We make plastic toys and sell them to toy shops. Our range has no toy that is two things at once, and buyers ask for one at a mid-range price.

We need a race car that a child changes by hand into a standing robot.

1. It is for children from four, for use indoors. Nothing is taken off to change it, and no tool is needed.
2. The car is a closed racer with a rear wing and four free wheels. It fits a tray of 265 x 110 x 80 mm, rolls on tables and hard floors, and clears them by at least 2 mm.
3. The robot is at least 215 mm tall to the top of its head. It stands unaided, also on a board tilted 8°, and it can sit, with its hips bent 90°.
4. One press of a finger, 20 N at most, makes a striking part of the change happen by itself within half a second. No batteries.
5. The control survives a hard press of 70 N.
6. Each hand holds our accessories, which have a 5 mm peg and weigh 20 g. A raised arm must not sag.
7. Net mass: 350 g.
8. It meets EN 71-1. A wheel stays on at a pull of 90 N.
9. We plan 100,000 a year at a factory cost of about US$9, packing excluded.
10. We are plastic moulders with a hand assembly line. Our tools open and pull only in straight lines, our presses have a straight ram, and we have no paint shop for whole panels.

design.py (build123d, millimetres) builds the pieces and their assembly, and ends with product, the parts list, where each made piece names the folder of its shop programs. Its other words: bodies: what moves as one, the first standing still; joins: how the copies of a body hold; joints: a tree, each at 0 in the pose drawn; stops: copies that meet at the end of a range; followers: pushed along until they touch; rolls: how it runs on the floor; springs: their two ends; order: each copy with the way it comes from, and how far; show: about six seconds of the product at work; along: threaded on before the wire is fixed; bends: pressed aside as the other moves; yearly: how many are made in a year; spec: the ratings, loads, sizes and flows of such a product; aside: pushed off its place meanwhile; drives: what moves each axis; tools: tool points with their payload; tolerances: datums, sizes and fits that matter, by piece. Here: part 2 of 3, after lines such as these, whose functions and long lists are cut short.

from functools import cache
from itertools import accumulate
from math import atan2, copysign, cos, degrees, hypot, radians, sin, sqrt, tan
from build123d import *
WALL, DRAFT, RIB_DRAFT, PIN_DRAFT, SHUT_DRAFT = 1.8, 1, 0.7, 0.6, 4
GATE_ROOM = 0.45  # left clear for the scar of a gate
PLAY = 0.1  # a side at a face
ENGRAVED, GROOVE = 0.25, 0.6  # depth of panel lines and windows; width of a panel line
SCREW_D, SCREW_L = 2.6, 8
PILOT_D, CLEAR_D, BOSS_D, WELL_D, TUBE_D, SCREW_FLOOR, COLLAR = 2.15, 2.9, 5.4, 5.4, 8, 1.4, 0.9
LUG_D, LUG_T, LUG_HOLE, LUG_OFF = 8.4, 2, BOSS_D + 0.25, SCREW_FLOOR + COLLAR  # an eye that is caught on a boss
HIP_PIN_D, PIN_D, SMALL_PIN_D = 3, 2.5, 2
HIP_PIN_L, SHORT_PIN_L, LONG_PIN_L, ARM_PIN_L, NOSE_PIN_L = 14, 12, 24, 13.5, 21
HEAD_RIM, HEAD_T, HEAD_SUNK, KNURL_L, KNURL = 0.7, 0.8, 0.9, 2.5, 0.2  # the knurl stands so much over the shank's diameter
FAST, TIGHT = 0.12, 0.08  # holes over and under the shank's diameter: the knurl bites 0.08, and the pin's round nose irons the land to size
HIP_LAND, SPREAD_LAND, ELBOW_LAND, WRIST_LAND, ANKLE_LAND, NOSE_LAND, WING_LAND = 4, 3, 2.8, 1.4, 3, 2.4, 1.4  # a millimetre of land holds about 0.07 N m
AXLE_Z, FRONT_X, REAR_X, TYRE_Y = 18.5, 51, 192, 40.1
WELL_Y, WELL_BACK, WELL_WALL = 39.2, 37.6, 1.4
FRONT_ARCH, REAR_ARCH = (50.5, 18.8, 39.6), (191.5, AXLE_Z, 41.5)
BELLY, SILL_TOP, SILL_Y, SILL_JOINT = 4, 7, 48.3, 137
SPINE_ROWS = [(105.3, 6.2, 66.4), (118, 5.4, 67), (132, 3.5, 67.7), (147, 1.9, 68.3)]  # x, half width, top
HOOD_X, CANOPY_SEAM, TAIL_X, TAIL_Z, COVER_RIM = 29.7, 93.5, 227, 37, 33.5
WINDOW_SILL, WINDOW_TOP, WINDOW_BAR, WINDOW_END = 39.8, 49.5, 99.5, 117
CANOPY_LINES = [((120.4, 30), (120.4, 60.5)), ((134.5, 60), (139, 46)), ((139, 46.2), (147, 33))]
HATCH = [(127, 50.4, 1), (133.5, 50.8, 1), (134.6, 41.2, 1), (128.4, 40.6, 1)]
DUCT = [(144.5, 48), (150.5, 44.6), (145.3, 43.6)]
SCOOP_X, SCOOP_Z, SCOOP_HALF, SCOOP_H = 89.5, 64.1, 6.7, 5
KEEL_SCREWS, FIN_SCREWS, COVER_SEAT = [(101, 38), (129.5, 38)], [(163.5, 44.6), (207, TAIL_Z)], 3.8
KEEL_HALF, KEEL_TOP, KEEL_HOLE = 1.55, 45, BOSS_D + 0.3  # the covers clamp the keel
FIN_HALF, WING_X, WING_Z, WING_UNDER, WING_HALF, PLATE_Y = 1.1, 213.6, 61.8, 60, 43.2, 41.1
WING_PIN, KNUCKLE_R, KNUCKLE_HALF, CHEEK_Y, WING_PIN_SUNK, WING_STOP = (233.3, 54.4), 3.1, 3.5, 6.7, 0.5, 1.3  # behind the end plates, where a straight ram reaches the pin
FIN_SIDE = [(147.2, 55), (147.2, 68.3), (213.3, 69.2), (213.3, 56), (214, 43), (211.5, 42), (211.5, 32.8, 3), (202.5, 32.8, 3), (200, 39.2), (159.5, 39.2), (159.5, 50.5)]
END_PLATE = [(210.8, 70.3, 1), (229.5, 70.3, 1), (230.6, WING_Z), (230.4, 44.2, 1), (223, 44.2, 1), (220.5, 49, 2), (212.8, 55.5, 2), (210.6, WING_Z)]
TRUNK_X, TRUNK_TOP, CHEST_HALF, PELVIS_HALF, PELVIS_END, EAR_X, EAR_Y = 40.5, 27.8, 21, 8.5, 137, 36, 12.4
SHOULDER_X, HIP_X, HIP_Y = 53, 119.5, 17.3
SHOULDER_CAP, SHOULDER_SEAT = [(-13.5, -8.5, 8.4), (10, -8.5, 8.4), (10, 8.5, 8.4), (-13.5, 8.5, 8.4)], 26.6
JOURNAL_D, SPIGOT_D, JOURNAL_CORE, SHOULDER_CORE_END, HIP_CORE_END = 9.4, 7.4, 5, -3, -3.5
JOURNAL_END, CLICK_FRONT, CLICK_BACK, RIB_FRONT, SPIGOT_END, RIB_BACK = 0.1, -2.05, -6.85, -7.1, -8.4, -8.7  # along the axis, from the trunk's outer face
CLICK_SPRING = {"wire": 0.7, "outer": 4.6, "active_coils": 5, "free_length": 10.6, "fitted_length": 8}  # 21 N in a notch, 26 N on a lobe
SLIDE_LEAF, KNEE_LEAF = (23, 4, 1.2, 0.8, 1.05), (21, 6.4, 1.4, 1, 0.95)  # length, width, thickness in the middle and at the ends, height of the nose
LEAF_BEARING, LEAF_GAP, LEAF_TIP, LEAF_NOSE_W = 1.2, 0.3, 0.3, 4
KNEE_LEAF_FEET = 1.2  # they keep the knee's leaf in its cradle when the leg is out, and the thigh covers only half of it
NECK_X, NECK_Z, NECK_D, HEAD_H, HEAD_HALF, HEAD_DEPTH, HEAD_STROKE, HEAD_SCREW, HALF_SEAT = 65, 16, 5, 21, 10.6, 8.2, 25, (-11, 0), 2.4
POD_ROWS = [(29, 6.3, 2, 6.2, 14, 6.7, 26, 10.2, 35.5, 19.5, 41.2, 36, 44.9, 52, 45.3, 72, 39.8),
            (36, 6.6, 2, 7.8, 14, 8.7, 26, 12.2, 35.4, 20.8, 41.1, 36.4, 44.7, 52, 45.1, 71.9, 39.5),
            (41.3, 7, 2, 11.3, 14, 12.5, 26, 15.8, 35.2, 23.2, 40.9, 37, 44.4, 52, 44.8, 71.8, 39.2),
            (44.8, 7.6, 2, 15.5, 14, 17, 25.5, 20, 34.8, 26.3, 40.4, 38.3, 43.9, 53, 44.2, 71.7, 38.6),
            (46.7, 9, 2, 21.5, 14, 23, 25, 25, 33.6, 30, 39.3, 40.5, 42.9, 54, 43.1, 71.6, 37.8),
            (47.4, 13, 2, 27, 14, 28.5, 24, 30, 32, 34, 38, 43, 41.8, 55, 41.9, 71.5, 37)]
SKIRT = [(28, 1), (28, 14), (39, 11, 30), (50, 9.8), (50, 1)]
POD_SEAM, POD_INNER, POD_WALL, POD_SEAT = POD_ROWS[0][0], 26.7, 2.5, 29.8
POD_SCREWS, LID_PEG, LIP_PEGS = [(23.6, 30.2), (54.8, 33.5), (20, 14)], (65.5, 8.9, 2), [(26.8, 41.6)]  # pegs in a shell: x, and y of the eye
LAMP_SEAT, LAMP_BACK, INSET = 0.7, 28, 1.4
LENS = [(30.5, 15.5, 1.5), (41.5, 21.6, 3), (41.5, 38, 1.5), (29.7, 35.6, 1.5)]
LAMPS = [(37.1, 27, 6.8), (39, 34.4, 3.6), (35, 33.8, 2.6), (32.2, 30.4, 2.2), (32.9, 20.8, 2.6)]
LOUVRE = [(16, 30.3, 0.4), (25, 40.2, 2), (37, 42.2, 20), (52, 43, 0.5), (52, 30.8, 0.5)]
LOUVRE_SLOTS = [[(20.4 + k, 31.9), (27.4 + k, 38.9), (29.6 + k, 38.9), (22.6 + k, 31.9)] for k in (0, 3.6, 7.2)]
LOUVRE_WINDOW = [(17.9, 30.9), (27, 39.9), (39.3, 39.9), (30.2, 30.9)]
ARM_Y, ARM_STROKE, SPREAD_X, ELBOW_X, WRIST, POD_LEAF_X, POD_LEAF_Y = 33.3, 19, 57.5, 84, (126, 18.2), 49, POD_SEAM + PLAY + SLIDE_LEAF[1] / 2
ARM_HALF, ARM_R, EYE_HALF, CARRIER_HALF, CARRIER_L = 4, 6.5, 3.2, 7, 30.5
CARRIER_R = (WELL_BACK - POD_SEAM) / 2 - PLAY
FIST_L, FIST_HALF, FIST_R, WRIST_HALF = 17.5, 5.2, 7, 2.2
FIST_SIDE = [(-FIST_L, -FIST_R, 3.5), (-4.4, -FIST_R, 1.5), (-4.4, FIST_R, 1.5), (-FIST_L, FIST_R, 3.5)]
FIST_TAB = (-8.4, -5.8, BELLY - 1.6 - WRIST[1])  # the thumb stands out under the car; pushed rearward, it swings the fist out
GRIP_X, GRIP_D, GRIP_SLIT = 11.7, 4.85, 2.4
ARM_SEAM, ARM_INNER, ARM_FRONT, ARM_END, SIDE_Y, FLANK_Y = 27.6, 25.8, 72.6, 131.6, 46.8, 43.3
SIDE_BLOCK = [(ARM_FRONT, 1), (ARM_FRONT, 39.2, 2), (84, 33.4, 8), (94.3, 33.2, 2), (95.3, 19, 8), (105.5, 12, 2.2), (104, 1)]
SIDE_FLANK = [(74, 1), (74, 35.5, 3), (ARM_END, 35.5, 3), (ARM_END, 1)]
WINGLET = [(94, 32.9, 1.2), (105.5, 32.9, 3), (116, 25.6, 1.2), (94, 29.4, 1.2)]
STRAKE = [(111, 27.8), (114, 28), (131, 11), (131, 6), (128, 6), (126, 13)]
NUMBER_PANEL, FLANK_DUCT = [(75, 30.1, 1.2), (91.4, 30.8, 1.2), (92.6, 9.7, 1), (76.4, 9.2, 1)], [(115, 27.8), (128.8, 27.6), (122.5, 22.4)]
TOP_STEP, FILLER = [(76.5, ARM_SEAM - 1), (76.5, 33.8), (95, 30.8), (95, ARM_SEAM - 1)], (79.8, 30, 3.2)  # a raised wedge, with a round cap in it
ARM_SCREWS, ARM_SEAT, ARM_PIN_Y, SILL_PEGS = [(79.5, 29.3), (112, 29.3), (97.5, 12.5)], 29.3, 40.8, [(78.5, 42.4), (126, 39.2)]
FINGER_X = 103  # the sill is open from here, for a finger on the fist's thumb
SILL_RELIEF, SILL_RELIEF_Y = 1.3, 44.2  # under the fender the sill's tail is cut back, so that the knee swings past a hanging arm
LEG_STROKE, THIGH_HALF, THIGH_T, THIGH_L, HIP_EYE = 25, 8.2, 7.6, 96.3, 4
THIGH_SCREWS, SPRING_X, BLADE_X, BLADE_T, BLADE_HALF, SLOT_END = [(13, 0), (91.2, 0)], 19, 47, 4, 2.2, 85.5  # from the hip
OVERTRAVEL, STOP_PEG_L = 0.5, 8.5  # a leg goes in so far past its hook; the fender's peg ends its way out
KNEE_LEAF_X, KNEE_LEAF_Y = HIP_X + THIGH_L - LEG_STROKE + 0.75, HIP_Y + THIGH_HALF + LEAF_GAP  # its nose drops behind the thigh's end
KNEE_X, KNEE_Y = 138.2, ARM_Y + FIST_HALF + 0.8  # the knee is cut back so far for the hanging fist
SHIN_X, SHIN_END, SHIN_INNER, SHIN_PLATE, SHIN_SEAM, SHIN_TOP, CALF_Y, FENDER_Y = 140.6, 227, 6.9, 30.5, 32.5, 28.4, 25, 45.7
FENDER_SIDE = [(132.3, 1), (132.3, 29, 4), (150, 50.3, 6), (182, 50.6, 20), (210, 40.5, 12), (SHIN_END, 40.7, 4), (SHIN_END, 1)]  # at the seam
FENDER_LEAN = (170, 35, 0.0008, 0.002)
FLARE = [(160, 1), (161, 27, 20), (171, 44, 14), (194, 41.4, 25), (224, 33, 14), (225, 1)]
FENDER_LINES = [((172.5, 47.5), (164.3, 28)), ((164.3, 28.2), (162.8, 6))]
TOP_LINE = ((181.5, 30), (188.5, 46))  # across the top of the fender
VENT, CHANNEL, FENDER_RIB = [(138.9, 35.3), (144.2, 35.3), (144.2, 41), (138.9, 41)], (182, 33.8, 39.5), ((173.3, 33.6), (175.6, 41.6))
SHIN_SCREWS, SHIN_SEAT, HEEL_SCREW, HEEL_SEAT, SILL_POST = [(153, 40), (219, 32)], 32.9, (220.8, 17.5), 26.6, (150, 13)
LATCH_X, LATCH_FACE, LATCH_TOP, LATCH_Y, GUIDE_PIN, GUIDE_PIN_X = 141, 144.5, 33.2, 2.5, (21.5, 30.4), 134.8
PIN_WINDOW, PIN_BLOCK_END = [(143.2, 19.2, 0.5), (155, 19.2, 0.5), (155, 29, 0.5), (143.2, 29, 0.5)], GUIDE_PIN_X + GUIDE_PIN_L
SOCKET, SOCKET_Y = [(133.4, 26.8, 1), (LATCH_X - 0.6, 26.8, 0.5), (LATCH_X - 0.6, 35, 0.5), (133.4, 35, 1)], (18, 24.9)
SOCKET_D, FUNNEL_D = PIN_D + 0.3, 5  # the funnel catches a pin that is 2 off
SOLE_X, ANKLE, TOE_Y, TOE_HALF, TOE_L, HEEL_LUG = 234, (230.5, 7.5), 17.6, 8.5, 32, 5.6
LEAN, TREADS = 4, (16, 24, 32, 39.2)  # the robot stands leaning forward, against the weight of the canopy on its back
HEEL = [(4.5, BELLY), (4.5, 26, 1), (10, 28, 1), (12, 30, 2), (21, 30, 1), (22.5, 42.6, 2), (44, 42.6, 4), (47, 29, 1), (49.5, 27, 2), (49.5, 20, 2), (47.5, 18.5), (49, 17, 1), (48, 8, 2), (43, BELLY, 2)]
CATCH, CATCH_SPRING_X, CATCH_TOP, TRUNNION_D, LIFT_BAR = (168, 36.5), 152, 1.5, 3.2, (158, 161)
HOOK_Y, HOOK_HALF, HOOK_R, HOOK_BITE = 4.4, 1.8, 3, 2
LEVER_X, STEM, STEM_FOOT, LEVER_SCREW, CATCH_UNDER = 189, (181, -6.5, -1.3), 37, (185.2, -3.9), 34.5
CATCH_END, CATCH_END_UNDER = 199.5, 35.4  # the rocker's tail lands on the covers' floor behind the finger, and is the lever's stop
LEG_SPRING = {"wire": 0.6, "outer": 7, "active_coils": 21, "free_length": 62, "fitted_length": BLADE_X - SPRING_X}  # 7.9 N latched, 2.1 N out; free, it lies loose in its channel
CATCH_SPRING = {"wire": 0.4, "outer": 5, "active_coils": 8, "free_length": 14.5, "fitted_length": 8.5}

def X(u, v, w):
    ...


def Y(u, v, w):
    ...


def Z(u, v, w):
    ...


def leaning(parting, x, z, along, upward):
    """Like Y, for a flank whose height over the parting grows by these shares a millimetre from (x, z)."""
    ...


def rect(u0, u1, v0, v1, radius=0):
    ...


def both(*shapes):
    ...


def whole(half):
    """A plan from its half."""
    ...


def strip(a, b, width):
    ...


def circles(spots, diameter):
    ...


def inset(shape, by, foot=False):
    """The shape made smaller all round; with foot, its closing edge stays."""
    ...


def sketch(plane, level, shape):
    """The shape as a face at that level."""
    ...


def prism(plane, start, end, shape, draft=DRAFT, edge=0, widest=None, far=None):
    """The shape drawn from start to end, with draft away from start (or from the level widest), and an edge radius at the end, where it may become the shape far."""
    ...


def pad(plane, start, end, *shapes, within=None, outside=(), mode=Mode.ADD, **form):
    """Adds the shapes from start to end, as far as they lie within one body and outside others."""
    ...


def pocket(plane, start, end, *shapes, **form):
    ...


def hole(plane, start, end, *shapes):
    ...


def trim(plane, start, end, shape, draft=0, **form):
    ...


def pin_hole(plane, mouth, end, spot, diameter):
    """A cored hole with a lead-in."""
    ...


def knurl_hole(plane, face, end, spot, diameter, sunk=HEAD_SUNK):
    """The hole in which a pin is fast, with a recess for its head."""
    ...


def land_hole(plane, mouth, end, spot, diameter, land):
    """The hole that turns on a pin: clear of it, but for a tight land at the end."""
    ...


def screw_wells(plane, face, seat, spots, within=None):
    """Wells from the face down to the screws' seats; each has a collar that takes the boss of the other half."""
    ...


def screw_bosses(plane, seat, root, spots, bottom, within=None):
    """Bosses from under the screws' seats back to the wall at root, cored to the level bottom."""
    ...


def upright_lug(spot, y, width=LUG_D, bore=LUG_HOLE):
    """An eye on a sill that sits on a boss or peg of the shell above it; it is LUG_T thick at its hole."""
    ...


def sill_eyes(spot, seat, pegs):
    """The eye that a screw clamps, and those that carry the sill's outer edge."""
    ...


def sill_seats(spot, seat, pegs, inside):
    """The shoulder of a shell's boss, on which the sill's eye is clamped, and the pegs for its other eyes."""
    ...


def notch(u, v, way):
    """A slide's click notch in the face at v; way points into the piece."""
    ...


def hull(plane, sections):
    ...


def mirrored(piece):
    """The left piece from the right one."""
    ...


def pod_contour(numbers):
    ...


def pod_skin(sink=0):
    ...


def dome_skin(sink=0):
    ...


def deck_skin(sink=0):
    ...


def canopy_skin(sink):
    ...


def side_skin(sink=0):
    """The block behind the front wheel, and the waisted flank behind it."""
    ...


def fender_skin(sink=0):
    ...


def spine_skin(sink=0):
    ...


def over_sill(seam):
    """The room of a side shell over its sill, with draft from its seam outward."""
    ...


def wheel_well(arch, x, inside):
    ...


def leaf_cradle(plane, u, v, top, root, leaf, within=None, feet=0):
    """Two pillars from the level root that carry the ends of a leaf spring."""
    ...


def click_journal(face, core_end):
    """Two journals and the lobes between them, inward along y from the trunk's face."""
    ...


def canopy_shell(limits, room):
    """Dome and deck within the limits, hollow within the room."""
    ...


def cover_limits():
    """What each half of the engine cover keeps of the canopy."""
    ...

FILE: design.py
def cover_rooms():
    """Rooms for the scoop's tongue, the fin and the tail tip"""
    x, low, high = SPINE_ROWS[0][0], SCOOP_Z - 1.05, SCOOP_Z + 1.1
    return [prism(Y, 0, 4.5, rect(x + 1.7, 113, 56, high + 0.05)), prism(Y, 0, 2.6, [(x - 1, low), (x - 1, high), (128, high), (128, 56), (x + 3, 56), (x + 3, low)]),
            prism(Y, 0, 1.4, rect(127, 139, 54, high + 0.5)), prism(Y, 0, FIN_HALF + 0.05, inset(FIN_SIDE, -PLAY), draft=0),
            prism(X, TAIL_X - 5, TAIL_X + 1, (0, TAIL_Z, 11.4), draft=0), prism(X, TAIL_X - 3.2, TAIL_X - 1.5, (0, TAIL_Z, 12.9), draft=0)]


def lever_slot():
    return prism(Y, 0, 6.8, rect(172.5, LEVER_X + 5.6, 35.5, 55), draft=SHUT_DRAFT)


@cache
def cover_half():
    """The right half of the engine cover, before screw wells or bosses."""
    inside, spine_x, mouth = canopy_skin(WALL / 2), SPINE_ROWS[0][0], SOCKET[1][0]
    with BuildPart() as cover:
        canopy_shell(cover_limits(), prism(Y, -1, 30, rect(90, TAIL_X - 4, 15, 70)))
        pad(Y, 0, 6.2, rect(CANOPY_SEAM + 0.3, spine_x + 1, 55, SCOOP_Z - SCOOP_H / 2 - PLAY), outside=[inside])  # seat of the scoop
        pad(Y, 0, 10, rect(spine_x + 0.02, SPINE_ROWS[-1][0] - 0.02, 50, 72), draft=RIB_DRAFT, within=spine_skin(), outside=[inside])
        sunk = [dome_skin(ENGRAVED), deck_skin(ENGRAVED)]
        panes = [rect(90, WINDOW_BAR, WINDOW_SILL, WINDOW_TOP), [(WINDOW_BAR + GROOVE, WINDOW_SILL), (WINDOW_END + 0.5, WINDOW_SILL + 0.4, 3), (WINDOW_END - 0.5, WINDOW_TOP, 0.5), (WINDOW_BAR + GROOVE, WINDOW_TOP)]]
        pocket(Y, 30, 8, *panes, HATCH, DUCT, draft=0, outside=sunk[:1])
        for line in CANOPY_LINES:
            pocket(Y, 30, 7, strip(*line, GROOVE), draft=0, outside=sunk)
        bearing = HOOK_Y + HOOK_HALF + 2 * PLAY
        pad(Y, bearing, 20, rect(CATCH[0] - 3.4, CATCH[0] + 3.4, COVER_RIM + 0.2, CATCH[1] + 3.4, 2.8), draft=-RIB_DRAFT, within=inside)
        pocket(Y, bearing, 11, (*CATCH, TRUNNION_D + 2 * PLAY + 0.05), draft=RIB_DRAFT)
        pad(Y, *SOCKET_Y, SOCKET, edge=0.4)  # socket of the shin's guide pin
        pad(Y, SOCKET_Y[0], 25, rect(SOCKET[0][0] + 1.2, mouth - 1.2, COVER_RIM, 42), draft=-RIB_DRAFT, within=deck_skin(WALL / 2))  # ties it to the deck
        hole(X, mouth, SOCKET[0][0] - 1, (*GUIDE_PIN, SOCKET_D))
        pocket(X, mouth, mouth - (FUNNEL_D - SOCKET_D) / 2 / tan(radians(30)), (*GUIDE_PIN, FUNNEL_D), draft=30)
        for room in cover_rooms():
            add(room, mode=Mode.SUBTRACT)
    return cover.part


@cache
def make_right_cover():
    with BuildPart() as cover:
        add(cover_half())
        spots = KEEL_SCREWS + FIN_SCREWS
        for group, half in ((KEEL_SCREWS, KEEL_HALF), (FIN_SCREWS, FIN_HALF)):
            pad(Y, half, 25, *circles(group, TUBE_D), draft=-RIB_DRAFT, within=canopy_skin(WALL / 2))
        pocket(Y, COVER_SEAT, 30, *circles(spots, WELL_D), draft=-RIB_DRAFT)
        pocket(Y, COVER_SEAT - SCREW_FLOOR, 0, *circles(spots, BOSS_D + 0.2), draft=-5)
        hole(Y, COVER_SEAT, 0, *circles(spots, CLEAR_D))
    return cover.part


@cache
def make_left_cover():
    inside, spots, x = canopy_skin(WALL / 2), KEEL_SCREWS + FIN_SCREWS, CATCH_SPRING_X
    seat = CATCH[1] + HOOK_R + CATCH_SPRING["fitted_length"]
    with BuildPart() as cover:
        add(mirrored(cover_half()))
        for group, half in ((KEEL_SCREWS, KEEL_HALF), (FIN_SCREWS, FIN_HALF)):
            pad(Y, -half, -25, *circles(group, 7), draft=-RIB_DRAFT, within=inside)
        hood = [(x - 4.2, seat - 4.5), (x - 2.9, seat - 4.5), (x - 2.9, seat + 0.15), (x + 2.9, seat + 0.15), (x + 2.9, seat - 4.5), (x + 4.2, seat - 4.5), (x + 4.2, seat + 1.2, 0.5), (x - 4.2, seat + 1.2, 0.5)]
        pad(Y, HOOK_Y + CATCH_SPRING["outer"] / 2, -20, hood, draft=-PIN_DRAFT, within=inside)  # seat of both hooks' springs
        for spot, bottom in zip(spots, (-18, -17, -7.5, -5.8)):
            screw_bosses(Y, COVER_SEAT, -2, [spot], bottom)
        add(lever_slot().mirror(Plane.XZ), mode=Mode.SUBTRACT)
    return cover.part


def scoop_mouth():
    return prism(Y, 0, SCOOP_HALF - 1.2, rect(SCOOP_X - 1, SPINE_ROWS[0][0] - 2.2, -1.45, 1.45))


@cache
def make_scoop_half():
    """Its origin is on the scoop's middle line; the left half is the same, turned over."""
    end = SPINE_ROWS[0][0] - 0.2
    with BuildPart() as scoop:
        pad(Y, 0, SCOOP_HALF, rect(SCOOP_X, end, -SCOOP_H / 2, SCOOP_H / 2, 1), edge=0.8)
        add(scoop_mouth(), mode=Mode.SUBTRACT)
        pad(Y, 0, 2.55, rect(end - 1, end + 3, -1, 1))
        pad(Y, 0, 4.3, rect(end + 2, end + 3.6, -1, 1))
        hole(Y, SCOOP_HALF - ENGRAVED, SCOOP_HALF + 1, rect(end - 2.6, end - 2.6 + GROOVE, -3, 3))
    return scoop.part


@cache
def make_tail_tip():
    """Along x from the end of the engine cover."""
    with BuildPart() as tip:
        revolve(sketch(Z, 0, [(-3.1, 4.3), (-3.1, 6.35), (-1.6, 6.3), (-1.6, 5.65), (6.2, 5.55, 1.2), (6.2, 0), (4.7, 0), (4.7, 4.1)]), Axis.X)
        hole(X, -4, 0, rect(6.35 - GATE_ROOM, 7, -4, 4))  # flat for the gate
    return tip.part


@cache
def make_fin():
    (x, z), rest = WING_PIN, WING_UNDER - 0.05
    arm = [(213, rest - 4.4), (213, rest), (223.8, rest), (x - 1, z + KNUCKLE_R - 0.2), (x + 1, z + WING_STOP), (x + 5, z + WING_STOP), (x + 5, z - 1, 1), (x - 1, z - KNUCKLE_R + 0.3, 2), (222, rest - 4.4, 10)]
    with BuildPart() as fin:
        pad(Y, -FIN_HALF, FIN_HALF, FIN_SIDE, widest=0)
        pad(Y, -1.7, 1.7, [(147.3, 60.5), (147.3, 68.2), (213, 69.1), (213, 61.3)], widest=0, draft=3)  # top rail
        pad(Y, -1.9, 1.9, rect(207.5, 213.9, 45, 57), widest=0, draft=10)  # post
        for side in (1, -1):
            pocket(Y, side * 1.9, side * 1.3, rect(209, 212.4, 46.8, 54, 0.4), draft=10)
        pad(Y, -2, 2, rect(208, 214, rest - 4.6, 61), widest=0)  # bracket
        pad(Y, 0.25 - KNUCKLE_HALF, KNUCKLE_HALF - 0.25, arm, widest=0)  # arm of the wing, whose tail is the stop
        pad(Y, -KNUCKLE_HALF, KNUCKLE_HALF, (x, z, 2 * KNUCKLE_R), widest=0)
        pad(Y, -11.5, 11.5, rect(210, WING_X - 0.2, 60, 69.3, 0.8), widest=0, draft=1.5)  # cross bar
        pad(Y, -9.5, 9.5, [(210.6, 60.8), (212.6, rest - 2), (216.5, rest - 2), (216.5, rest), (213, rest), (213, 60.8)], widest=0, draft=PIN_DRAFT)  # ledge on which the blade lies
        hole(Y, -3, 3, *circles(FIN_SCREWS, LUG_HOLE))
        for side in (1, -1):
            land_hole(Y, side * KNUCKLE_HALF, 0, WING_PIN, PIN_D, WING_LAND / 2)
    return fin.part


def wing_tail():
    """The upper edge of the wing's hinge, from the blade's trailing edge down."""
    return [(225, WING_Z), (WING_PIN[0] + 3.7, WING_PIN[1] + 3.3)]


@cache
def make_wing():
    (x, z), under, (edge, tip) = WING_PIN, WING_UNDER, wing_tail()
    tail = prism(Y, -8, 8, [(220, WING_Z), (220, under), (x - 3, z - 3.5, 3), (tip[0], z - 3.5, 3.4), tip, edge], draft=0)
    with BuildPart() as wing:
        pad(Y, -PLATE_Y - 1, PLATE_Y + 1, [(WING_X, WING_Z), (WING_X + 0.8, under), (224.6, under), edge, (224.8, 64, 0.5), (219, 63.2, 20), (WING_X + 0.4, 62.8)], draft=0)
        pad(Z, 42, 72, *both(rect(205, 235, PLATE_Y, WING_HALF)), widest=WING_Z, draft=RIB_DRAFT, within=prism(Y, -50, 50, END_PLATE, draft=0))
        pad(Z, under + 0.5, 53, rect(214.8, 217, -PLATE_Y - 1, PLATE_Y + 1), within=prism(X, 210, 220, [(-45, 53.5), (-18, under - 0.3), (-17, 63), (17, 63), (18, under - 0.3), (45, 53.5), (45, 64), (-45, 64)], draft=0))  # gussets
        pad(Z, WING_Z, 69.5, rect(WING_X + 0.1, 223, -4.7, 4.7, 1), edge=0.8)
        pocket(Z, under - 1, 67.7, rect(WING_X + 2.2, 221.2, -2.9, 2.9, 0.5))
        # cheeks of the hinge, the bridge between them, and a spar from each
        pad(Z, WING_Z, z - 4, *both(rect(219, tip[0] - PLAY, KNUCKLE_HALF, CHEEK_Y + PLAY)), draft=RIB_DRAFT, within=tail)
        pad(Y, -4.5, 4.5, [(224.2, under), (x - WING_STOP - 0.05, z + KNUCKLE_R + 0.4), (x - WING_STOP + 0.05, WING_Z), (224.2, WING_Z)], draft=0, within=tail)
        for side in (1, -1):
            pad(Z, under + 0.5, 55, rect(222, 224.2, side * 5, side * 38), within=prism(X, 220, 226, [(0, 61), (0, 56), (side * 38, under + 0.2), (side * 38, 61)], draft=0))
        knurl_hole(Y, CHEEK_Y, -CHEEK_Y - 1, WING_PIN, PIN_D, sunk=WING_PIN_SUNK)
    return wing.part


# ---------------------------------------------------------------- leg release

@cache
def make_catch():
    """A rocker whose bar lifts both hooks, and whose tail ends the lever's stroke"""
    (x, z), hub = CATCH, HOOK_Y - HOOK_HALF - 2 * PLAY
    with BuildPart() as catch:
        pad(Z, CATCH_UNDER, z + CATCH_TOP, [(LIFT_BAR[0], hub), (CATCH_END, hub, 0.5), (CATCH_END, -hub, 0.5), (CATCH_END - 3.5, -hub), (LEVER_X, STEM[1], 1),
                                            (x + 7, STEM[1]), (x + HOOK_R + 0.3, -hub), (LIFT_BAR[0], -hub)], widest=z)
        hole(Y, STEM[1], hub + 1, [(LEVER_X + 2, CATCH_UNDER), (CATCH_END, CATCH_END_UNDER), (CATCH_END + 1, CATCH_END_UNDER), (CATCH_END + 1, CATCH_UNDER)])  # the tail tapers to its stop
        pad(Z, z, CATCH_UNDER, rect(*LIFT_BAR, -HOOK_Y - HOOK_HALF, HOOK_Y + HOOK_HALF))
        pad(Y, -10, 10, (x, z, TRUNNION_D), draft=0)
        pad(Z, z + 1, z + 2.6, rect(STEM[0] + 1, LEVER_X - 1, -FIN_HALF, FIN_HALF))  # rests against the fin
        pocket(Z, z + CATCH_TOP, z, rect(LIFT_BAR[1] + 1, x - 2, -1, 1), rect(x + 2, STEM[0] - 1.5, -1, 1))
        pocket(Z, STEM_FOOT, z + 3, rect(STEM[0] - PLAY, LEVER_X + 1, STEM[1] - 1, STEM[2] + PLAY), draft=-DRAFT)  # seat of the lever
        hole(Z, CATCH_UNDER, STEM_FOOT, (*LEVER_SCREW, CLEAR_D))
    return catch.part


@cache
def make_hook():
    """Turns on a trunnion of the catch and lies on its bar; a shin's rib lifts it alone, by its ramp. Its origin is its eye"""
    face, top = LATCH_FACE - CATCH[0], LATCH_TOP - CATCH[1]
    side = [(face - 0.3, HOOK_R, 1), (face, top), (face + 0.3, top - HOOK_BITE), (face + 1, top - HOOK_BITE), (face + 4.4, top + 0.3), (face + 5.5, 0, 1.5), (0, 0), (0, HOOK_R)]
    with BuildPart() as hook:
        pad(Y, -HOOK_HALF, HOOK_HALF, side, (0, 0, 2 * HOOK_R), draft=0)
        pad(Z, HOOK_R, HOOK_R + 3, (CATCH_SPRING_X - CATCH[0], 0, 2 * HOOK_HALF - PLAY), draft=5)
        hole(Y, -2, 2, (0, 0, TRUNNION_D + 2 * PLAY))
    return hook.part


@cache
def make_release_lever():
    strap = [(-5, 51.2), (-10.3, 50.8, 5), (-14.8, 44, 8), (-15, 38.5), (-11.9, 38.5), (-11.5, 43, 6), (-8, 47, 3), (-5, 47.2)]  # 4 thick at its root, for a hard press
    with BuildPart() as lever:
        pad(X, LEVER_X + 3, 173.5, rect(-6.3, -1.9, 44.5, 51.5, 1.6), widest=LEVER_X, draft=RIB_DRAFT, edge=1)
        pad(X, LEVER_X - 3.5, LEVER_X + 3.5, strap, widest=LEVER_X, draft=2)
        pad(X, LEVER_X + 4, 178, rect(-17.8, -11.6, 36.8, 40.3, 1.5), widest=LEVER_X, edge=1)
        pad(X, LEVER_X, STEM[0], rect(*STEM[1:], STEM_FOOT - 1, 46.4), draft=RIB_DRAFT)  # stem, screwed to the catch
        hole(Z, STEM_FOOT - 2, STEM_FOOT, rect(STEM[0] - 1, LEVER_X + 1, STEM[1] - 1, 0))
        pocket(Z, STEM_FOOT, 44.5, (*LEVER_SCREW, PILOT_D), draft=PIN_DRAFT)
    return lever.part


# ---------------------------------------------------------------- front pods, which are the shoulders

def carrier_door():
    return prism(Y, WELL_BACK, POD_SEAM - 1, rect(68, 74, AXLE_Z - CARRIER_HALF - 0.2, AXLE_Z + CARRIER_HALF + 0.2), draft=-RIB_DRAFT)


@cache
def make_right_pod():
    inside, top = pod_skin(POD_WALL / 2), AXLE_Z + CARRIER_HALF
    leaf, end = top + LEAF_GAP + SLIDE_LEAF[3] + 0.05, SLIDE_LEAF[0] / 2
    with BuildPart() as pod:
        add(pod_skin())
        pad(X, 0, 40, SKIRT, draft=0, within=pod_skin(-0.6))
        add(pod_skin(POD_WALL), mode=Mode.SUBTRACT)
        screw_bosses(Y, POD_SEAT, 48, POD_SCREWS[::2], 44, within=inside)
        sill_seats(POD_SCREWS[2], POD_SEAT, LIP_PEGS, inside)
        wheel_well(FRONT_ARCH, FRONT_X, inside)
        screw_bosses(Y, POD_SEAT, WELL_BACK + 0.5, POD_SCREWS[1:2], POD_SEAT + SCREW_L + 0.5)
        # rails of the arm carrier, and the cradle of its click spring
        cradles = [[(POD_LEAF_X + k * u, v) for u, v in ((reach, top + 0.2), (end + 0.2, top + 0.2), (end + 0.2, leaf), (end - LEAF_BEARING, leaf),
                                                         (end - LEAF_BEARING, leaf + 1.5), (end + 1.5, leaf + 1.5), (end + 1.5, top + 1.6), (reach, top + 1.6))] for k, reach in ((-1, 16), (1, 21))]
        pad(Y, POD_SEAM + 0.2, WELL_BACK + 0.5, rect(33, 62, AXLE_Z - CARRIER_HALF - 1.6, AXLE_Z - CARRIER_HALF - 0.2), *cradles, draft=-RIB_DRAFT)
        pad(Y, POD_SEAM + SLIDE_LEAF[1] + 0.2, WELL_BACK + 0.5, rect(POD_LEAF_X - end - 0.5, POD_LEAF_X + end + 0.5, top + 0.3, leaf + 0.5), draft=-RIB_DRAFT)
        add(carrier_door(), mode=Mode.SUBTRACT)
        add(over_sill(POD_SEAM), mode=Mode.INTERSECT)
        pocket(X, 0, LAMP_BACK, LENS, draft=0, outside=[pod_skin(LAMP_SEAT)])
        pocket(X, 0, LAMP_BACK, *LAMPS, draft=0, outside=[pod_skin(INSET)])
        pocket(Z, 50, 34, LOUVRE, draft=0, outside=[pod_skin(INSET)])
        pocket(Z, 50, 33, LOUVRE_WINDOW, draft=0, outside=[pod_skin(POD_WALL + 0.4)])
    return pod.part


@cache
def make_right_pod_lid():
    edge = pod_contour(POD_ROWS[0][1:])
    with BuildPart() as lid:
        add(hull(Y, [(POD_SEAM - depth, inset(edge, by, foot=True)) for depth, by in ((0, 0), (0.9, 0.15), (1.7, 0.6), (POD_SEAM - POD_INNER, 1.5))]))
        trim(Z, SILL_TOP - 1, 60, rect(0, 80, 20, 55))
        screw_wells(Y, POD_INNER, POD_SEAT, POD_SCREWS)
        # oval spigot and screw well of the shoulder, stop of the arm carrier, peg of the lip
        spigot = inset([(SHOULDER_X + u, AXLE_Z + v, r) for u, v, r in SHOULDER_CAP], WALL + 0.05)
        pad(Y, POD_INNER, POD_INNER - 3.3, spigot, draft=2)
        pocket(Y, POD_INNER, POD_INNER - 4, inset(spigot, 1.4), draft=-DRAFT)
        pad(Y, POD_SEAM - 0.5, POD_SEAM + 2.8, rect(SPREAD_X - 9.45, SPREAD_X - 6.05, AXLE_Z - 4.2, AXLE_Z + 4.2, 0.6))
        screw_wells(Y, POD_SEAM, SHOULDER_SEAT, [(SHOULDER_X, AXLE_Z)])
        pocket(Y, SHOULDER_SEAT, POD_SEAM + 3, (SHOULDER_X, AXLE_Z, WELL_D), draft=-RIB_DRAFT)
        pad(Y, POD_SEAM - 0.5, POD_SEAM + 3, LID_PEG, draft=0)
    return lid.part


@cache
def make_right_lens():
    with BuildPart() as lens:
        pad(X, 0, LAMP_BACK, inset(LENS, PLAY), draft=0, within=pod_skin(-0.6), outside=[pod_skin(LAMP_SEAT - 0.08)])
        pocket(X, 0, LAMP_BACK, *LAMPS, draft=0, outside=[pod_skin(-0.35)])
        pad(X, 0, LAMP_BACK, *(inset(lamp, lamp[2] / 4) for lamp in LAMPS[:2]), draft=0, within=pod_skin(-0.6), outside=[pod_skin()])
        trim(X, 0, LAMP_BACK, rect(0, LENS[1][0] - GATE_ROOM, 0, 50))  # room for the gate at its outer edge
    return lens.part


@cache
def make_right_louvre():
    with BuildPart() as louvre:
        pad(Z, 50, 34, inset(LOUVRE, PLAY), draft=0, within=pod_skin(0.2), outside=[pod_skin(INSET - 0.05)])
        pad(Z, 50, 33, inset(LOUVRE_WINDOW, PLAY), draft=0, within=pod_skin(LAMP_SEAT), outside=[pod_skin(POD_WALL + 0.3)])
        pocket(Z, 50, 33, *LOUVRE_SLOTS, draft=0, outside=[pod_skin(INSET + 0.3)])  # upright slots between the blades
        trim(Z, 30, 50, rect(0, LOUVRE[-1][0] - 0.6, 20, 50))
    return louvre.part


@cache
def make_right_lip():
    inner = POD_SEAM + PLAY
    x, z, peg = LID_PEG
    with BuildPart() as lip:
        pad(Z, BELLY, SILL_TOP, [(5.8, inner), (6.3, 38, 20), (9.3, SILL_Y, 5), (34.5, SILL_Y, 0.6), (34.5, WELL_Y - 0.2), (67, WELL_Y - 0.2), (67, SILL_Y, 0.6), (72, SILL_Y, 1.5), (72, inner)], draft=3, widest=SILL_TOP)
        hole(X, 0, 80, [(inner - 1, BELLY - 1), (inner - 1, 5.8), (50, BELLY - 1)])
        sill_eyes(POD_SCREWS[2], POD_SEAT, LIP_PEGS)
        pad(Z, SILL_TOP - 1, z + 2.2, rect(x - 2.6, x + 2.6, inner + 0.3, inner + 2.8))
        hole(Y, inner - 1, inner + 4, (x, z, peg + 0.15))
    return lip.part


@cache
def make_shoulder():
    """The yellow cap between trunk and pod, in one piece with its journals: its origin is on the shoulder's axis, at the trunk's face."""
    side, end, seat = SHOULDER_CAP, POD_INNER - CHEST_HALF, SHOULDER_SEAT - CHEST_HALF
    with BuildPart() as shoulder:
        pad(Y, end, JOURNAL_END, side, draft=2, edge=1.5, within=prism(Z, -10, 10, rect(-20, 20, JOURNAL_END, 20), widest=0))
        pocket(Y, end, JOURNAL_END + 2, inset(side, WALL), draft=2)
        click_journal(0, SHOULDER_CORE_END)
        screw_bosses(Y, seat, JOURNAL_END + 1, [(0, 0)], SHOULDER_CORE_END - 0.5)
    return shoulder.part


# ---------------------------------------------------------------- arms: but for side panels and sills

@cache
def make_arm_carrier():
    """Slides out of the pod with the arm; its origin is the spread pin."""
    root = -ARM_HALF - PLAY
    with BuildPart() as carrier:
        pad(Y, -5, 5, [(-CARRIER_L, -CARRIER_HALF), (5, -CARRIER_HALF), (5, -EYE_HALF - PLAY), (root, -EYE_HALF - PLAY), (root, EYE_HALF + PLAY), (5, EYE_HALF + PLAY), (5, CARRIER_HALF), (-CARRIER_L, CARRIER_HALF)], widest=0, draft=RIB_DRAFT)
        trim(Z, -8, 8, [(-35, -CARRIER_R), (CARRIER_R, -CARRIER_R, CARRIER_R - 0.1), (CARRIER_R, CARRIER_R, CARRIER_R - 0.1), (-35, CARRIER_R)])
        for side in (1, -1):
            pocket(Y, side * CARRIER_R, side * 0.9, rect(-6 - 3.5 - ARM_STROKE, -6, -5, 4.5, 0.5))
        hole(Y, -5, 5, *(notch(POD_LEAF_X - SPREAD_X - travel, CARRIER_HALF, -1) for travel in (0, ARM_STROKE)))
        knurl_hole(Z, CARRIER_HALF, -CARRIER_HALF - 1, (0, 0), PIN_D)
    return carrier.part


@cache
def make_upper_arm():
    """Its origin is the spread pin; the square corner of its eye is the inward stop."""
    elbow, neck = ELBOW_X - SPREAD_X, CARRIER_R + 0.25
    side = [(-5, -EYE_HALF), (neck, -EYE_HALF), (neck, -ARM_R), (elbow + ARM_R, -ARM_R, ARM_R - 0.1), (elbow + ARM_R, ARM_R, ARM_R - 0.1), (neck, ARM_R), (neck, EYE_HALF), (-5, EYE_HALF)]
    with BuildPart() as arm:
        pad(Y, -5, 5, side, widest=0, draft=RIB_DRAFT)
        trim(Z, -8, 8, [(-ARM_HALF, -ARM_HALF), (40, -ARM_HALF), (40, ARM_HALF), (-ARM_HALF, ARM_HALF, ARM_HALF - 0.1)])
        for way in (1, -1):
            pocket(Y, way * ARM_HALF, way * 0.9, [(2.8, -1.5), *inset(side, WALL)[1:7], (2.8, 1.5)], outside=[prism(Y, 0, way * 5, (elbow, 0, 5.8))])
        land_hole(Z, EYE_HALF, -EYE_HALF, (0, 0), PIN_D, SPREAD_LAND)
        land_hole(Y, ARM_HALF, -ARM_HALF, (elbow, 0), PIN_D, ELBOW_LAND)
    return arm.part


def forearm_doors():
    """The upper arm comes in at the front, and the fist swings out at the back; their upper edges are the stops."""
    return [prism(Y, ARM_Y + half + 0.3, ARM_SEAM - 1, rect(x - 2.5, x + 2.5, 0, top + 0.05), draft=-RIB_DRAFT)
            for x, half, top in ((ARM_FRONT + 1, ARM_HALF, AXLE_Z + ARM_R), (ARM_END - 1, FIST_HALF, WRIST[1] + FIST_R))]

@cache
def make_right_side_panel():
    inside = side_skin(WALL / 2)
    with BuildPart() as panel:
        add(side_skin())
        pad(Y, 38, 45.2, WINGLET, draft=2, edge=0.8)
        pad(Y, 38, 46.3, STRAKE, draft=2)
        pad(Y, 38, 43.9, [(115.5, 8), (116.5, 13.8), (127, 13.8), (125.5, 8)], draft=5)  # raised tab
        pad(Y, ARM_SEAM, 35, rect(75.5, 96, 34.5, 36.5), within=prism(Z, 35, 37, TOP_STEP, draft=25))
        add(side_skin(WALL), mode=Mode.SUBTRACT)
        for spot, bottom in zip(ARM_SCREWS, (44, 41.5, 44)):
            screw_bosses(Y, ARM_SEAT, 48, [spot], bottom, within=inside)
        sill_seats(ARM_SCREWS[2], ARM_SEAT, SILL_PEGS, inside)
        for spot, half in (((ELBOW_X, AXLE_Z), ARM_HALF), (WRIST, WRIST_HALF)):
            pad(Y, ARM_Y + half + PLAY, 48, (*spot, BOSS_D), draft=-RIB_DRAFT, within=inside)
            pin_hole(Y, ARM_Y + half + PLAY, ARM_PIN_Y, spot, PIN_D + FAST)
        pocket(Y, ARM_PIN_Y - 1, SIDE_Y - WALL - 0.3, (ELBOW_X, AXLE_Z, 1.5))
        add(forearm_doors(), mode=Mode.SUBTRACT)
        add(over_sill(ARM_SEAM), mode=Mode.INTERSECT)
        pocket(Y, ARM_SEAM - 1, 44, rect(108, 108 + GROOVE, 34.2, 40), draft=0, outside=[side_skin(ENGRAVED)])
        pocket(Y, 42, 48, NUMBER_PANEL, FLANK_DUCT, draft=0, outside=[side_skin(ENGRAVED)])
        hole(Z, 40, 36.5 - ENGRAVED, FILLER)
    return panel.part


@cache
def make_right_forearm():
    with BuildPart() as forearm:
        pad(Y, ARM_SEAM, ARM_INNER, [(ARM_FRONT, BELLY, 1), SIDE_BLOCK[1], (80, 35.5), SIDE_FLANK[2], (ARM_END, BELLY, 1)], draft=3)
        hole(Z, 0, 40, [(ARM_END - 4, ARM_INNER), (ARM_END + 1, ARM_INNER - 1), (ARM_END + 1, ARM_INNER + 1.1)])  # rides past the socket and the thigh
        screw_wells(Y, ARM_INNER, ARM_SEAT, ARM_SCREWS)
        for spot, half in (((ELBOW_X, AXLE_Z), ARM_HALF), (WRIST, WRIST_HALF)):
            pad(Y, ARM_Y - half - PLAY, ARM_SEAM - 0.5, (*spot, BOSS_D), draft=-RIB_DRAFT)
            pin_hole(Y, ARM_Y - half - PLAY, ARM_PIN_Y - ARM_PIN_L - 0.4, spot, PIN_D + FAST)
    return forearm.part


@cache
def make_right_side_sill():
    elbow, fist, stop, end = ARM_Y + ARM_HALF + 0.4, ARM_Y + FIST_HALF + 0.4, ELBOW_X + ARM_R + PLAY, SILL_JOINT - OVERTRAVEL - 0.3
    with BuildPart() as sill:
        pad(Z, BELLY, SILL_TOP, [(ARM_FRONT, elbow), (stop, elbow), (stop, ARM_SEAM + PLAY), (FINGER_X, ARM_SEAM + PLAY), (FINGER_X, fist),
                                 (end - SILL_RELIEF, fist), (end - SILL_RELIEF, SILL_RELIEF_Y), (end, SILL_RELIEF_Y + SILL_RELIEF), (end, SILL_Y, 0.6), (ARM_FRONT, SILL_Y, 2)], draft=2)
        hole(Z, SILL_TOP - 0.3, SILL_TOP + 1, rect(ARM_END, 140, 30, 55))
        sill_eyes(ARM_SCREWS[2], ARM_SEAT, SILL_PEGS)
    return sill.part


def grip_hole(top=FIST_R + 1):
    """The hole for the peg, and the slit through it."""
    return [prism(Z, -FIST_R - 0.5, top, shape, draft=0) for shape in ((-GRIP_X, 0, GRIP_D), rect(-GRIP_X - GRIP_SLIT / 2, GRIP_SLIT / 2 - GRIP_X, -FIST_HALF - 0.5, FIST_HALF - 2))]


@cache
def make_right_fist():
    """Its origin is the wrist pin. It is slit to its back, so that it springs on the usual 5 mm accessory peg."""
    side, fingers, (front, back, tip) = FIST_SIDE, (-3.3, 0, 3.3), FIST_TAB
    with BuildPart() as fist:
        pad(Y, -FIST_HALF, FIST_HALF, side, widest=-WRIST_HALF, edge=1.2)
        pad(Y, 1 - FIST_HALF, FIST_HALF - 1.3, [(front, 1 - FIST_R), (front, tip, 1), (back, tip, 1), (back, 1 - FIST_R)], widest=-WRIST_HALF)  # thumb
        pocket(Y, -FIST_HALF, FIST_HALF - 2, inset(side, 2))
        pad(Y, -WRIST_HALF, WRIST_HALF, [(-5, -3.4), (3.4, -3.4, 3.3), (3.4, 3.4, 3.3), (-5, 3.4)])
        hole(Y, -6, 6, *(rect(-FIST_L - 1, 0.7 - FIST_L, z - 0.35, z + 0.35) for z in fingers))
        hole(Y, FIST_HALF - 0.6, 6, *(rect(-FIST_L - 1, -GRIP_X - 2, z - 0.35, z + 0.35) for z in fingers))
        add(grip_hole(), mode=Mode.SUBTRACT)
        land_hole(Y, WRIST_HALF, -WRIST_HALF, (0, 0), PIN_D, WRIST_LAND)
    return fist.part


# ---------------------------------------------------------------- legs: but for fenders, sills and heels

@cache
def make_hip_block():
    """In one piece with its journals. Its origin is the spread pin; its two rear faces are the thigh's stops."""
    face = PELVIS_HALF - HIP_Y
    plan = [(-7.2, face + JOURNAL_END), (6, face + JOURNAL_END), (6, 1.6, 5.9), (2.2, 8.2, 0.8), (-7.2, 3.4, 3)]
    solid = [rect(-0.5, 8, -2.5, 9), rect(-3.8, 8, -10, -1)]  # behind the stops and the journal
    with BuildPart() as block:
        pad(Z, -HIP_EYE, HIP_EYE, plan, widest=0)
        for way in (1, -1):
            pocket(Z, way * HIP_EYE, way * 0.9, inset(plan, 1.5), outside=[prism(Z, 0, way * 5, shape) for shape in solid])
        pad(Z, -HIP_EYE, HIP_EYE, (0, 0, HIP_PIN_D + 4), widest=0)
        click_journal(face, HIP_CORE_END)
        for way in (1, -1):
            land_hole(Z, way * HIP_EYE, 0, (0, 0), HIP_PIN_D, HIP_LAND / 2)
    return block.part


def thigh_doors(way):
    """The fork for the hip block, the slot for the shin's blade, and the grooves in which the knee's leaf runs up to its ramp."""
    groove = [(SLOT_END - 1, THIGH_HALF - 0.8), (THIGH_L - 3.8, THIGH_HALF - 0.8), (THIGH_L - 0.4, THIGH_HALF + 0.4), (SLOT_END - 1, THIGH_HALF + 0.4)]
    return [prism(Z, 0, way * (HIP_EYE + PLAY), rect(-10, 6.1, -10, 10), draft=RIB_DRAFT),
            *(prism(Z, 0, way * (BLADE_HALF + 0.3), shape) for shape in (rect(BLADE_X - OVERTRAVEL - 0.05, SLOT_END, -10, 10), *both(groove)))]


def thigh_half(way):
    """Its origin is the hip's spread pin. The leg spring lies in its channel, and the shin's blade runs in its slot."""
    plan, floor = whole([(-THIGH_HALF, THIGH_HALF, THIGH_HALF - 0.1), (THIGH_L, THIGH_HALF)]), way * (THIGH_T - WALL)
    end, channel = SLOT_END, LEG_SPRING["outer"] / 2 + 0.25
    pad(Z, 0, way * THIGH_T, plan, edge=1.2)
    pocket(Z, 0, floor, rect(7.9, THIGH_L - WALL, WALL - THIGH_HALF, THIGH_HALF - WALL, 0.5))
    pad(Z, 0, floor + way * 0.5, rect(SPRING_X - 1.6, SPRING_X, -7, 7), rect(end, end + 1.4, -7, 7), draft=-RIB_DRAFT)
    pad(Z, 0, floor + way * 0.5, *both(rect(SPRING_X - 1, end + 1, channel, channel + 1.2)), draft=-RIB_DRAFT)
    pad(Z, way * channel, floor + way * 0.5, rect(SPRING_X - 1, end + 1, -0.6, 0.6), draft=-RIB_DRAFT)
    add(thigh_doors(way), mode=Mode.SUBTRACT)
    pocket(Z, way * (THIGH_T + 1), way * (THIGH_T - 0.4), whole([(19, 5, 1), (33, 5, 1), (36, 2.5, 1)]), draft=0)


@cache
def make_thigh_front():
    with BuildPart() as thigh:
        thigh_half(-1)
        pad(Z, 0, 1 - THIGH_T, rect(THIGH_L - 3.4, THIGH_L - 1, -2, 2), draft=-RIB_DRAFT)  # web of the last boss
        screw_bosses(Z, HALF_SEAT, 1 - THIGH_T, THIGH_SCREWS, 1.3 - THIGH_T)
        pin_hole(Z, -HIP_EYE - PLAY, -THIGH_T - 1, (0, 0), HIP_PIN_D + FAST)
    return thigh.part


@cache
def make_thigh_back():
    with BuildPart() as thigh:
        thigh_half(1)
        pad(Z, 0, THIGH_T - 1, rect(SPRING_X - 2.9, SPRING_X - 1, -2.4, 2.4), rect(SLOT_END + 1, SLOT_END + 2.7, -2.4, 2.4), draft=-RIB_DRAFT)  # webs of the screw wells
        screw_wells(Z, THIGH_T, HALF_SEAT, THIGH_SCREWS)
        knurl_hole(Z, THIGH_T, HIP_EYE, (0, 0), HIP_PIN_D)
    return thigh.part


def calf_side():
    """The inner shin's bulge beside the fender's top."""
    return [(165, SHIN_TOP - 2, 2.5), (175, 49.8, 5), (182.5, 49.9, 16), (210, 40, 12), (SHIN_END - 0.1, 40.2, 4), (SHIN_END - 0.1, SHIN_TOP - 4, 2.5), (170, SHIN_TOP - 4, 2.5)]


def shin_rooms():
    """The thigh's tunnel, and the hollows of the guide pin's block and of the calf."""
    tunnel = THIGH_T + PLAY
    return [prism(Y, HIP_Y - THIGH_HALF - PLAY, SHIN_SEAM + 1, rect(SHIN_X - 3, SHIN_END - 2.2, AXLE_Z - tunnel, AXLE_Z + tunnel), draft=-RIB_DRAFT),
            prism(Y, GUIDE_PIN[0] + PIN_D / 2 + WALL, SHIN_SEAM + 1, rect(PIN_WINDOW[1][0] + WALL, PIN_BLOCK_END - WALL, SHIN_TOP, LATCH_TOP - WALL, 0.5), draft=-RIB_DRAFT),
            *prism(Y, SHIN_SEAM + 1, CALF_Y + WALL, inset(calf_side(), WALL), draft=2).intersect(prism(Y, SHIN_SEAM + 2, 20, rect(150, 230, SHIN_TOP, 60))).solids()]


def shin_mouth():
    """The tunnel's mouth leans, so that the mould shuts there at an angle."""
    return prism(Z, 0, SHIN_TOP + 1, [(SHIN_X - 5, 0), (SHIN_X + SHIN_PLATE * tan(radians(SHUT_DRAFT)), 0), (SHIN_X + 0.05, SHIN_PLATE), (SHIN_X - 5, SHIN_PLATE)], draft=0)


def knee_notch():
    """The lane in which a hanging fist swings past the knee."""
    return prism(Y, KNEE_Y, SHIN_PLATE - 1, rect(120, KNEE_X, -5, 45), draft=-RIB_DRAFT, widest=KNEE_Y)


def heel_web():
    """Ties the heel screw's well, or its boss, to the end wall."""
    return rect(HEEL_SCREW[0] + 2.9, SHIN_END - 1.2, HEEL_SCREW[1] - 2.4, HEEL_SCREW[1] + 2.4)


def heel_lug_door():
    return prism(Y, HEEL_SEAT + SCREW_FLOOR + COLLAR, SHIN_SEAM + 1, rect(SHIN_END - 3, SHIN_END + 1, HEEL_SCREW[1] - HEEL_LUG - 0.25, HEEL_SCREW[1] + HEEL_LUG + 0.25), draft=-SHUT_DRAFT)


@cache
def make_right_shin():
    blade = HIP_X + BLADE_X
    with BuildPart() as shin:
        pad(Y, SHIN_SEAM, SHIN_PLATE, [(FENDER_SIDE[0][0], BELLY), *FENDER_SIDE[1:-1], (SHIN_END, BELLY)], draft=3, outside=[knee_notch()])
        pad(Y, SHIN_SEAM - 1, SHIN_INNER, rect(SHIN_X, SHIN_END - 0.1, 2 * AXLE_Z - SHIN_TOP, SHIN_TOP, 1.5), draft=RIB_DRAFT, edge=1, outside=[shin_mouth()])
        pad(Y, SHIN_SEAM - 1, CALF_Y, calf_side(), draft=2, edge=2)
        pad(Y, SHIN_SEAM - 1, LATCH_Y, [(LATCH_X, SHIN_TOP - 1), (LATCH_X, LATCH_TOP + 0.2, 1), (LATCH_FACE + 0.25, LATCH_TOP + 0.2), (LATCH_FACE + 0.25, SHIN_TOP - 1)], draft=PIN_DRAFT)  # a hook drops behind this rib
        pad(Y, SHIN_SEAM - 1, PIN_WINDOW[0][1] - 1.7, rect(LATCH_X + 1, PIN_BLOCK_END, SHIN_TOP - 1, LATCH_TOP, 1))
        pocket(Z, SHIN_TOP, 40, PIN_WINDOW, draft=-DRAFT)
        pin_hole(X, PIN_BLOCK_END, LATCH_X - 1, GUIDE_PIN, PIN_D + FAST)
        add(shin_rooms(), mode=Mode.SUBTRACT)
        pad(Y, HIP_Y + THIGH_HALF, SHIN_INNER + 1, rect(blade + 0.13, blade + BLADE_T - 0.17, AXLE_Z - BLADE_HALF + 0.2, AXLE_Z + BLADE_HALF - 0.2), draft=-PIN_DRAFT)  # blade: the spring's seat
        screw_wells(Y, SHIN_PLATE, SHIN_SEAT, SHIN_SCREWS[:1])
        screw_wells(Y, CALF_Y, SHIN_SEAT, SHIN_SCREWS[1:])
        pad(Y, HEEL_SEAT + SCREW_FLOOR + COLLAR, SHIN_INNER + 1, heel_web(), draft=-RIB_DRAFT)
        screw_wells(Y, SHIN_INNER, HEEL_SEAT, [HEEL_SCREW])
        add(heel_lug_door(), mode=Mode.SUBTRACT)
    return shin.part


@cache
def make_right_fender():
    inside, guide, stop = fender_skin(WALL / 2), HIP_Y + THIGH_HALF + 0.15, HIP_X + SLOT_END - LEG_STROKE
    with BuildPart() as fender:
        add(fender_skin())
        pad(leaning(SHIN_SEAM, *FENDER_LEAN), FENDER_Y - 1.2, FENDER_Y + 1.4, FLARE, draft=62)
        add(fender_skin(WALL), mode=Mode.SUBTRACT)
        add(knee_notch(), mode=Mode.SUBTRACT)
        pad(Y, SHIN_SEAM + 0.2, 46, [(KNEE_X + 0.8, 31.5), (KNEE_X + 2.2, 31.5), (147.6, 41.4), (145.4, 43.4), (KNEE_X + 0.8, 35.8)], draft=-RIB_DRAFT, within=inside)  # thicker behind the vent
        # back wall of the knee's notch, ribs that guide the thigh, and the cradle of the knee's leaf
        pad(Y, SHIN_SEAM + 0.1, 46, rect(KNEE_X + 0.3, KNEE_X + 1.7, 0, 40), draft=-RIB_DRAFT, within=inside)
        ribs = [rect(x, x + 1.3, AXLE_Z - THIGH_T + 0.3, AXLE_Z + THIGH_T - 0.3) for x in (KNEE_X + 0.9, 163, stop - 0.7)]
        pad(Y, guide, 46, *ribs, rect(164, stop - 1, AXLE_Z - 0.6, AXLE_Z + 0.6), draft=-RIB_DRAFT, outside=[prism(Y, SHIN_SEAM + 9, 50, rect(120, 230, 0, 50), draft=0).cut(inside)])
        leaf_cradle(Y, KNEE_LEAF_X, AXLE_Z, KNEE_LEAF_Y, WELL_BACK + 0.5, KNEE_LEAF, feet=KNEE_LEAF_FEET)
        screw_bosses(Y, SHIN_SEAT, 46, SHIN_SCREWS, 43.3, within=inside)
        lugs = SHIN_SEAM + LUG_T + 0.6
        pad(Y, HEEL_SEAT + SCREW_FLOOR, lugs + 1, (*HEEL_SCREW, BOSS_D), (*SILL_POST, BOSS_D), draft=-RIB_DRAFT, outside=[prism(Y, 20, SHIN_SEAM + PLAY, (*SILL_POST, 9), draft=0)])
        pad(Y, lugs, 46, (*HEEL_SCREW, 6.4), heel_web(), (*SILL_POST, 6.4), draft=-RIB_DRAFT, within=inside)
        pocket(Y, HEEL_SEAT + SCREW_FLOOR, 43.3, (*HEEL_SCREW, PILOT_D), (*SILL_POST, 3.2), draft=PIN_DRAFT)
        wheel_well(REAR_ARCH, REAR_X, inside)
        add(over_sill(SHIN_SEAM), mode=Mode.INTERSECT)
        pad(Y, HIP_Y + 2, WELL_BACK + 0.5, rect(stop - STOP_PEG_L, stop - PLAY, AXLE_Z - 1.2, AXLE_Z + 1.2), draft=-RIB_DRAFT)  # peg that stops the leg
        sunk = [fender_skin(ENGRAVED)]
        pocket(Z, 55, 36.4, VENT, draft=0, outside=[fender_skin(2.2)])
        pad(Z, 34, 46, rect(139.8, 142.6, 37.3, 39.2), draft=0, within=fender_skin(1), outside=[fender_skin(2.6)])  # vane in the vent
        pocket(Z, 55, 38, rect(CHANNEL[0], SHIN_END + 1, *CHANNEL[1:]), draft=0, outside=[fender_skin(0.5)])
        pocket(Z, 55, 42, strip(*TOP_LINE, GROOVE), draft=0, outside=sunk)
        for line in FENDER_LINES:
            pocket(Y, 41, 50, strip(*line, GROOVE), draft=0, outside=sunk)
        pad(Z, 49, 51.1, [(*p, 0.9) for p in strip(*FENDER_RIB, 2.4)], draft=10)
    return fender.part


@cache
def make_right_rear_sill():
    inner = SHIN_SEAM + PLAY
    with BuildPart() as sill:
        pad(Z, BELLY, SILL_TOP, [(SILL_JOINT, KNEE_Y), (KNEE_X, KNEE_Y), (KNEE_X, inner), (SHIN_END, inner), (SHIN_END, 46.5), (220, SILL_Y, 4), (208, SILL_Y, 0.6), (208, WELL_Y - 0.2), (173.5, WELL_Y - 0.2), (173.5, 47, 0.6), (160, 47, 5), (SILL_JOINT, SILL_Y, 0.6)], draft=2)
        for spot in (SILL_POST, HEEL_SCREW):
            upright_lug(spot, inner + 0.4)
        hole(Z, 0, 10, rect(161, 161 + GROOVE, 46.5, 50))
    return sill.part


@cache
def make_right_heel():
    front = SHIN_END + PLAY
    lug = HEEL_SEAT + LUG_OFF + PLAY
    with BuildPart() as heel:
        pad(X, front, SOLE_X, HEEL, draft=1.5)
        pocket(X, front, SOLE_X - WALL, heel_room())
        pocket(X, front - 1, SOLE_X + 1, toe_notch(), draft=-0.6, widest=ANKLE[0])
        pad(X, HEEL_SCREW[0] - HEEL_LUG + 0.5, SOLE_X - 1, rect(lug + 0.1, SHIN_SEAM - 0.25, HEEL_SCREW[1] - HEEL_LUG, HEEL_SCREW[1] + HEEL_LUG), draft=-0.6)
        hole(Y, lug - 1, SHIN_SEAM, (*HEEL_SCREW, LUG_HOLE))
        knurl_hole(Y, HEEL[0][0], HEEL[0][0] + HEAD_SUNK + LONG_PIN_L + 0.6, ANKLE, PIN_D)
        floor = prism(Y, 0, 50, [(front, BELLY), (SOLE_X, BELLY), (SOLE_X + 40 * tan(radians(LEAN)), BELLY + 40), (front, BELLY + 40)], draft=0)
        pad(X, SOLE_X - 0.5, SOLE_X + 3, *(rect(25, 40, v, v + WALL, 0.6) for v in TREADS), draft=3, within=floor)  # treads
    return heel.part


def toe_notch():
    return rect(TOE_Y - TOE_HALF - PLAY, TOE_Y + TOE_HALF + PLAY, 0, ANKLE[1] + 3.3)


def heel_room():
    return [(6.3, 13), (6.3, 24.5), (13, 28.2), (22.7, 28.2), (23.9, 38.6), (42.9, 38.6, 2), (45.7, 27), (45.9, 9), (42.3, 5.8), (31.6, 5.8), (31.6, 13)]


@cache
def make_toe():
    """Folds out of the way under the shin; its origin is the ankle pin, and its flat back is the stop."""
    side = [(3.5, -3.5), (3.5 - 6.6 * tan(radians(LEAN)), 3.1, 3.1), (-3.1, 3.1, 2.1), (-3.2, 0.9), (12 - TOE_L, 0.9), (-TOE_L - 1, -1.5), (-TOE_L - 1, -3.5)]
    with BuildPart() as toe:
        pad(Z, -3.5, 4, whole([(-TOE_L, 5, 2), (8 - TOE_L, TOE_HALF, 5), (4, TOE_HALF)]), within=prism(Y, -10, 10, side, draft=0))
        pocket(Z, -3.5, -1.2, *both([(-10, 0.7), (-10, TOE_HALF - WALL), (9 - TOE_L, TOE_HALF - WALL), (6 - TOE_L, 5.5), (6 - TOE_L, 0.7)]), draft=3)
        land_hole(Y, -TOE_HALF, TOE_HALF, (0, 0), PIN_D, ANKLE_LAND)
    return toe.part


def make_left_pod():
    return mirrored(make_right_pod())


def make_left_pod_lid():
    return mirrored(make_right_pod_lid())


def make_left_lens():
    return mirrored(make_right_lens())


def make_left_louvre():
    return mirrored(make_right_louvre())


def make_left_lip():
    return mirrored(make_right_lip())


def make_left_side_panel():
    return mirrored(make_right_side_panel())


def make_left_forearm():
    return mirrored(make_right_forearm())


def make_left_side_sill():
    return mirrored(make_right_side_sill())


def make_left_fist():
    return mirrored(make_right_fist())


def make_left_shin():
    return mirrored(make_right_shin())


def make_left_fender():
    return mirrored(make_right_fender())


def make_left_rear_sill():
    return mirrored(make_right_rear_sill())


def make_left_heel():
    return mirrored(make_right_heel())


# ---------------------------------------------------------------- springs, screws and pins

def coil(spring):
    # The room that the coils fill as fitted
    with BuildPart() as tube:
        with BuildSketch():
            Circle(spring["outer"] / 2)
            Circle(spring["outer"] / 2 - spring["wire"], mode=Mode.SUBTRACT)
        extrude(amount=spring["fitted_length"])
    return tube.part


def make_leg_spring():
    return coil(LEG_SPRING)


def make_click_spring():
    return coil(CLICK_SPRING)


def make_catch_spring():
    return coil(CATCH_SPRING)


@cache
def make_screw():
    """Pan head tapping screw 2.6 x 8, cross recess."""
    with BuildPart() as screw:
        revolve(sketch(Y, 0, [(0, -SCREW_L), (0.25, -SCREW_L), (SCREW_D / 2, 2.1 - SCREW_L), (SCREW_D / 2, 0), (2.45, 0), (2.45, 1.25), (1.65, 2.15), (0, 2.15)]), Axis.Z)
        hole(Z, 1, 3, rect(-1.2, 1.2, -0.25, 0.25), rect(-0.25, 0.25, -1.2, 1.2))
    return screw.part


def pin_profile(diameter, length, head=True, knurled=KNURL_L):
    """Half a hinge pin, from its round nose to its head, under which z = 0."""
    shank, knurl, rim = diameter / 2, (diameter + KNURL) / 2, diameter / 2 + HEAD_RIM
    top = [(knurl, 0), (rim, 0), (rim, HEAD_T, 0.5), (0, HEAD_T)] if head else [(knurl, -0.3), (knurl - 0.3, 0), (0, 0)]
    return [(0, -length), (shank, -length, shank - 0.3), (shank, -knurled - 0.2), (knurl, -knurled), *top]
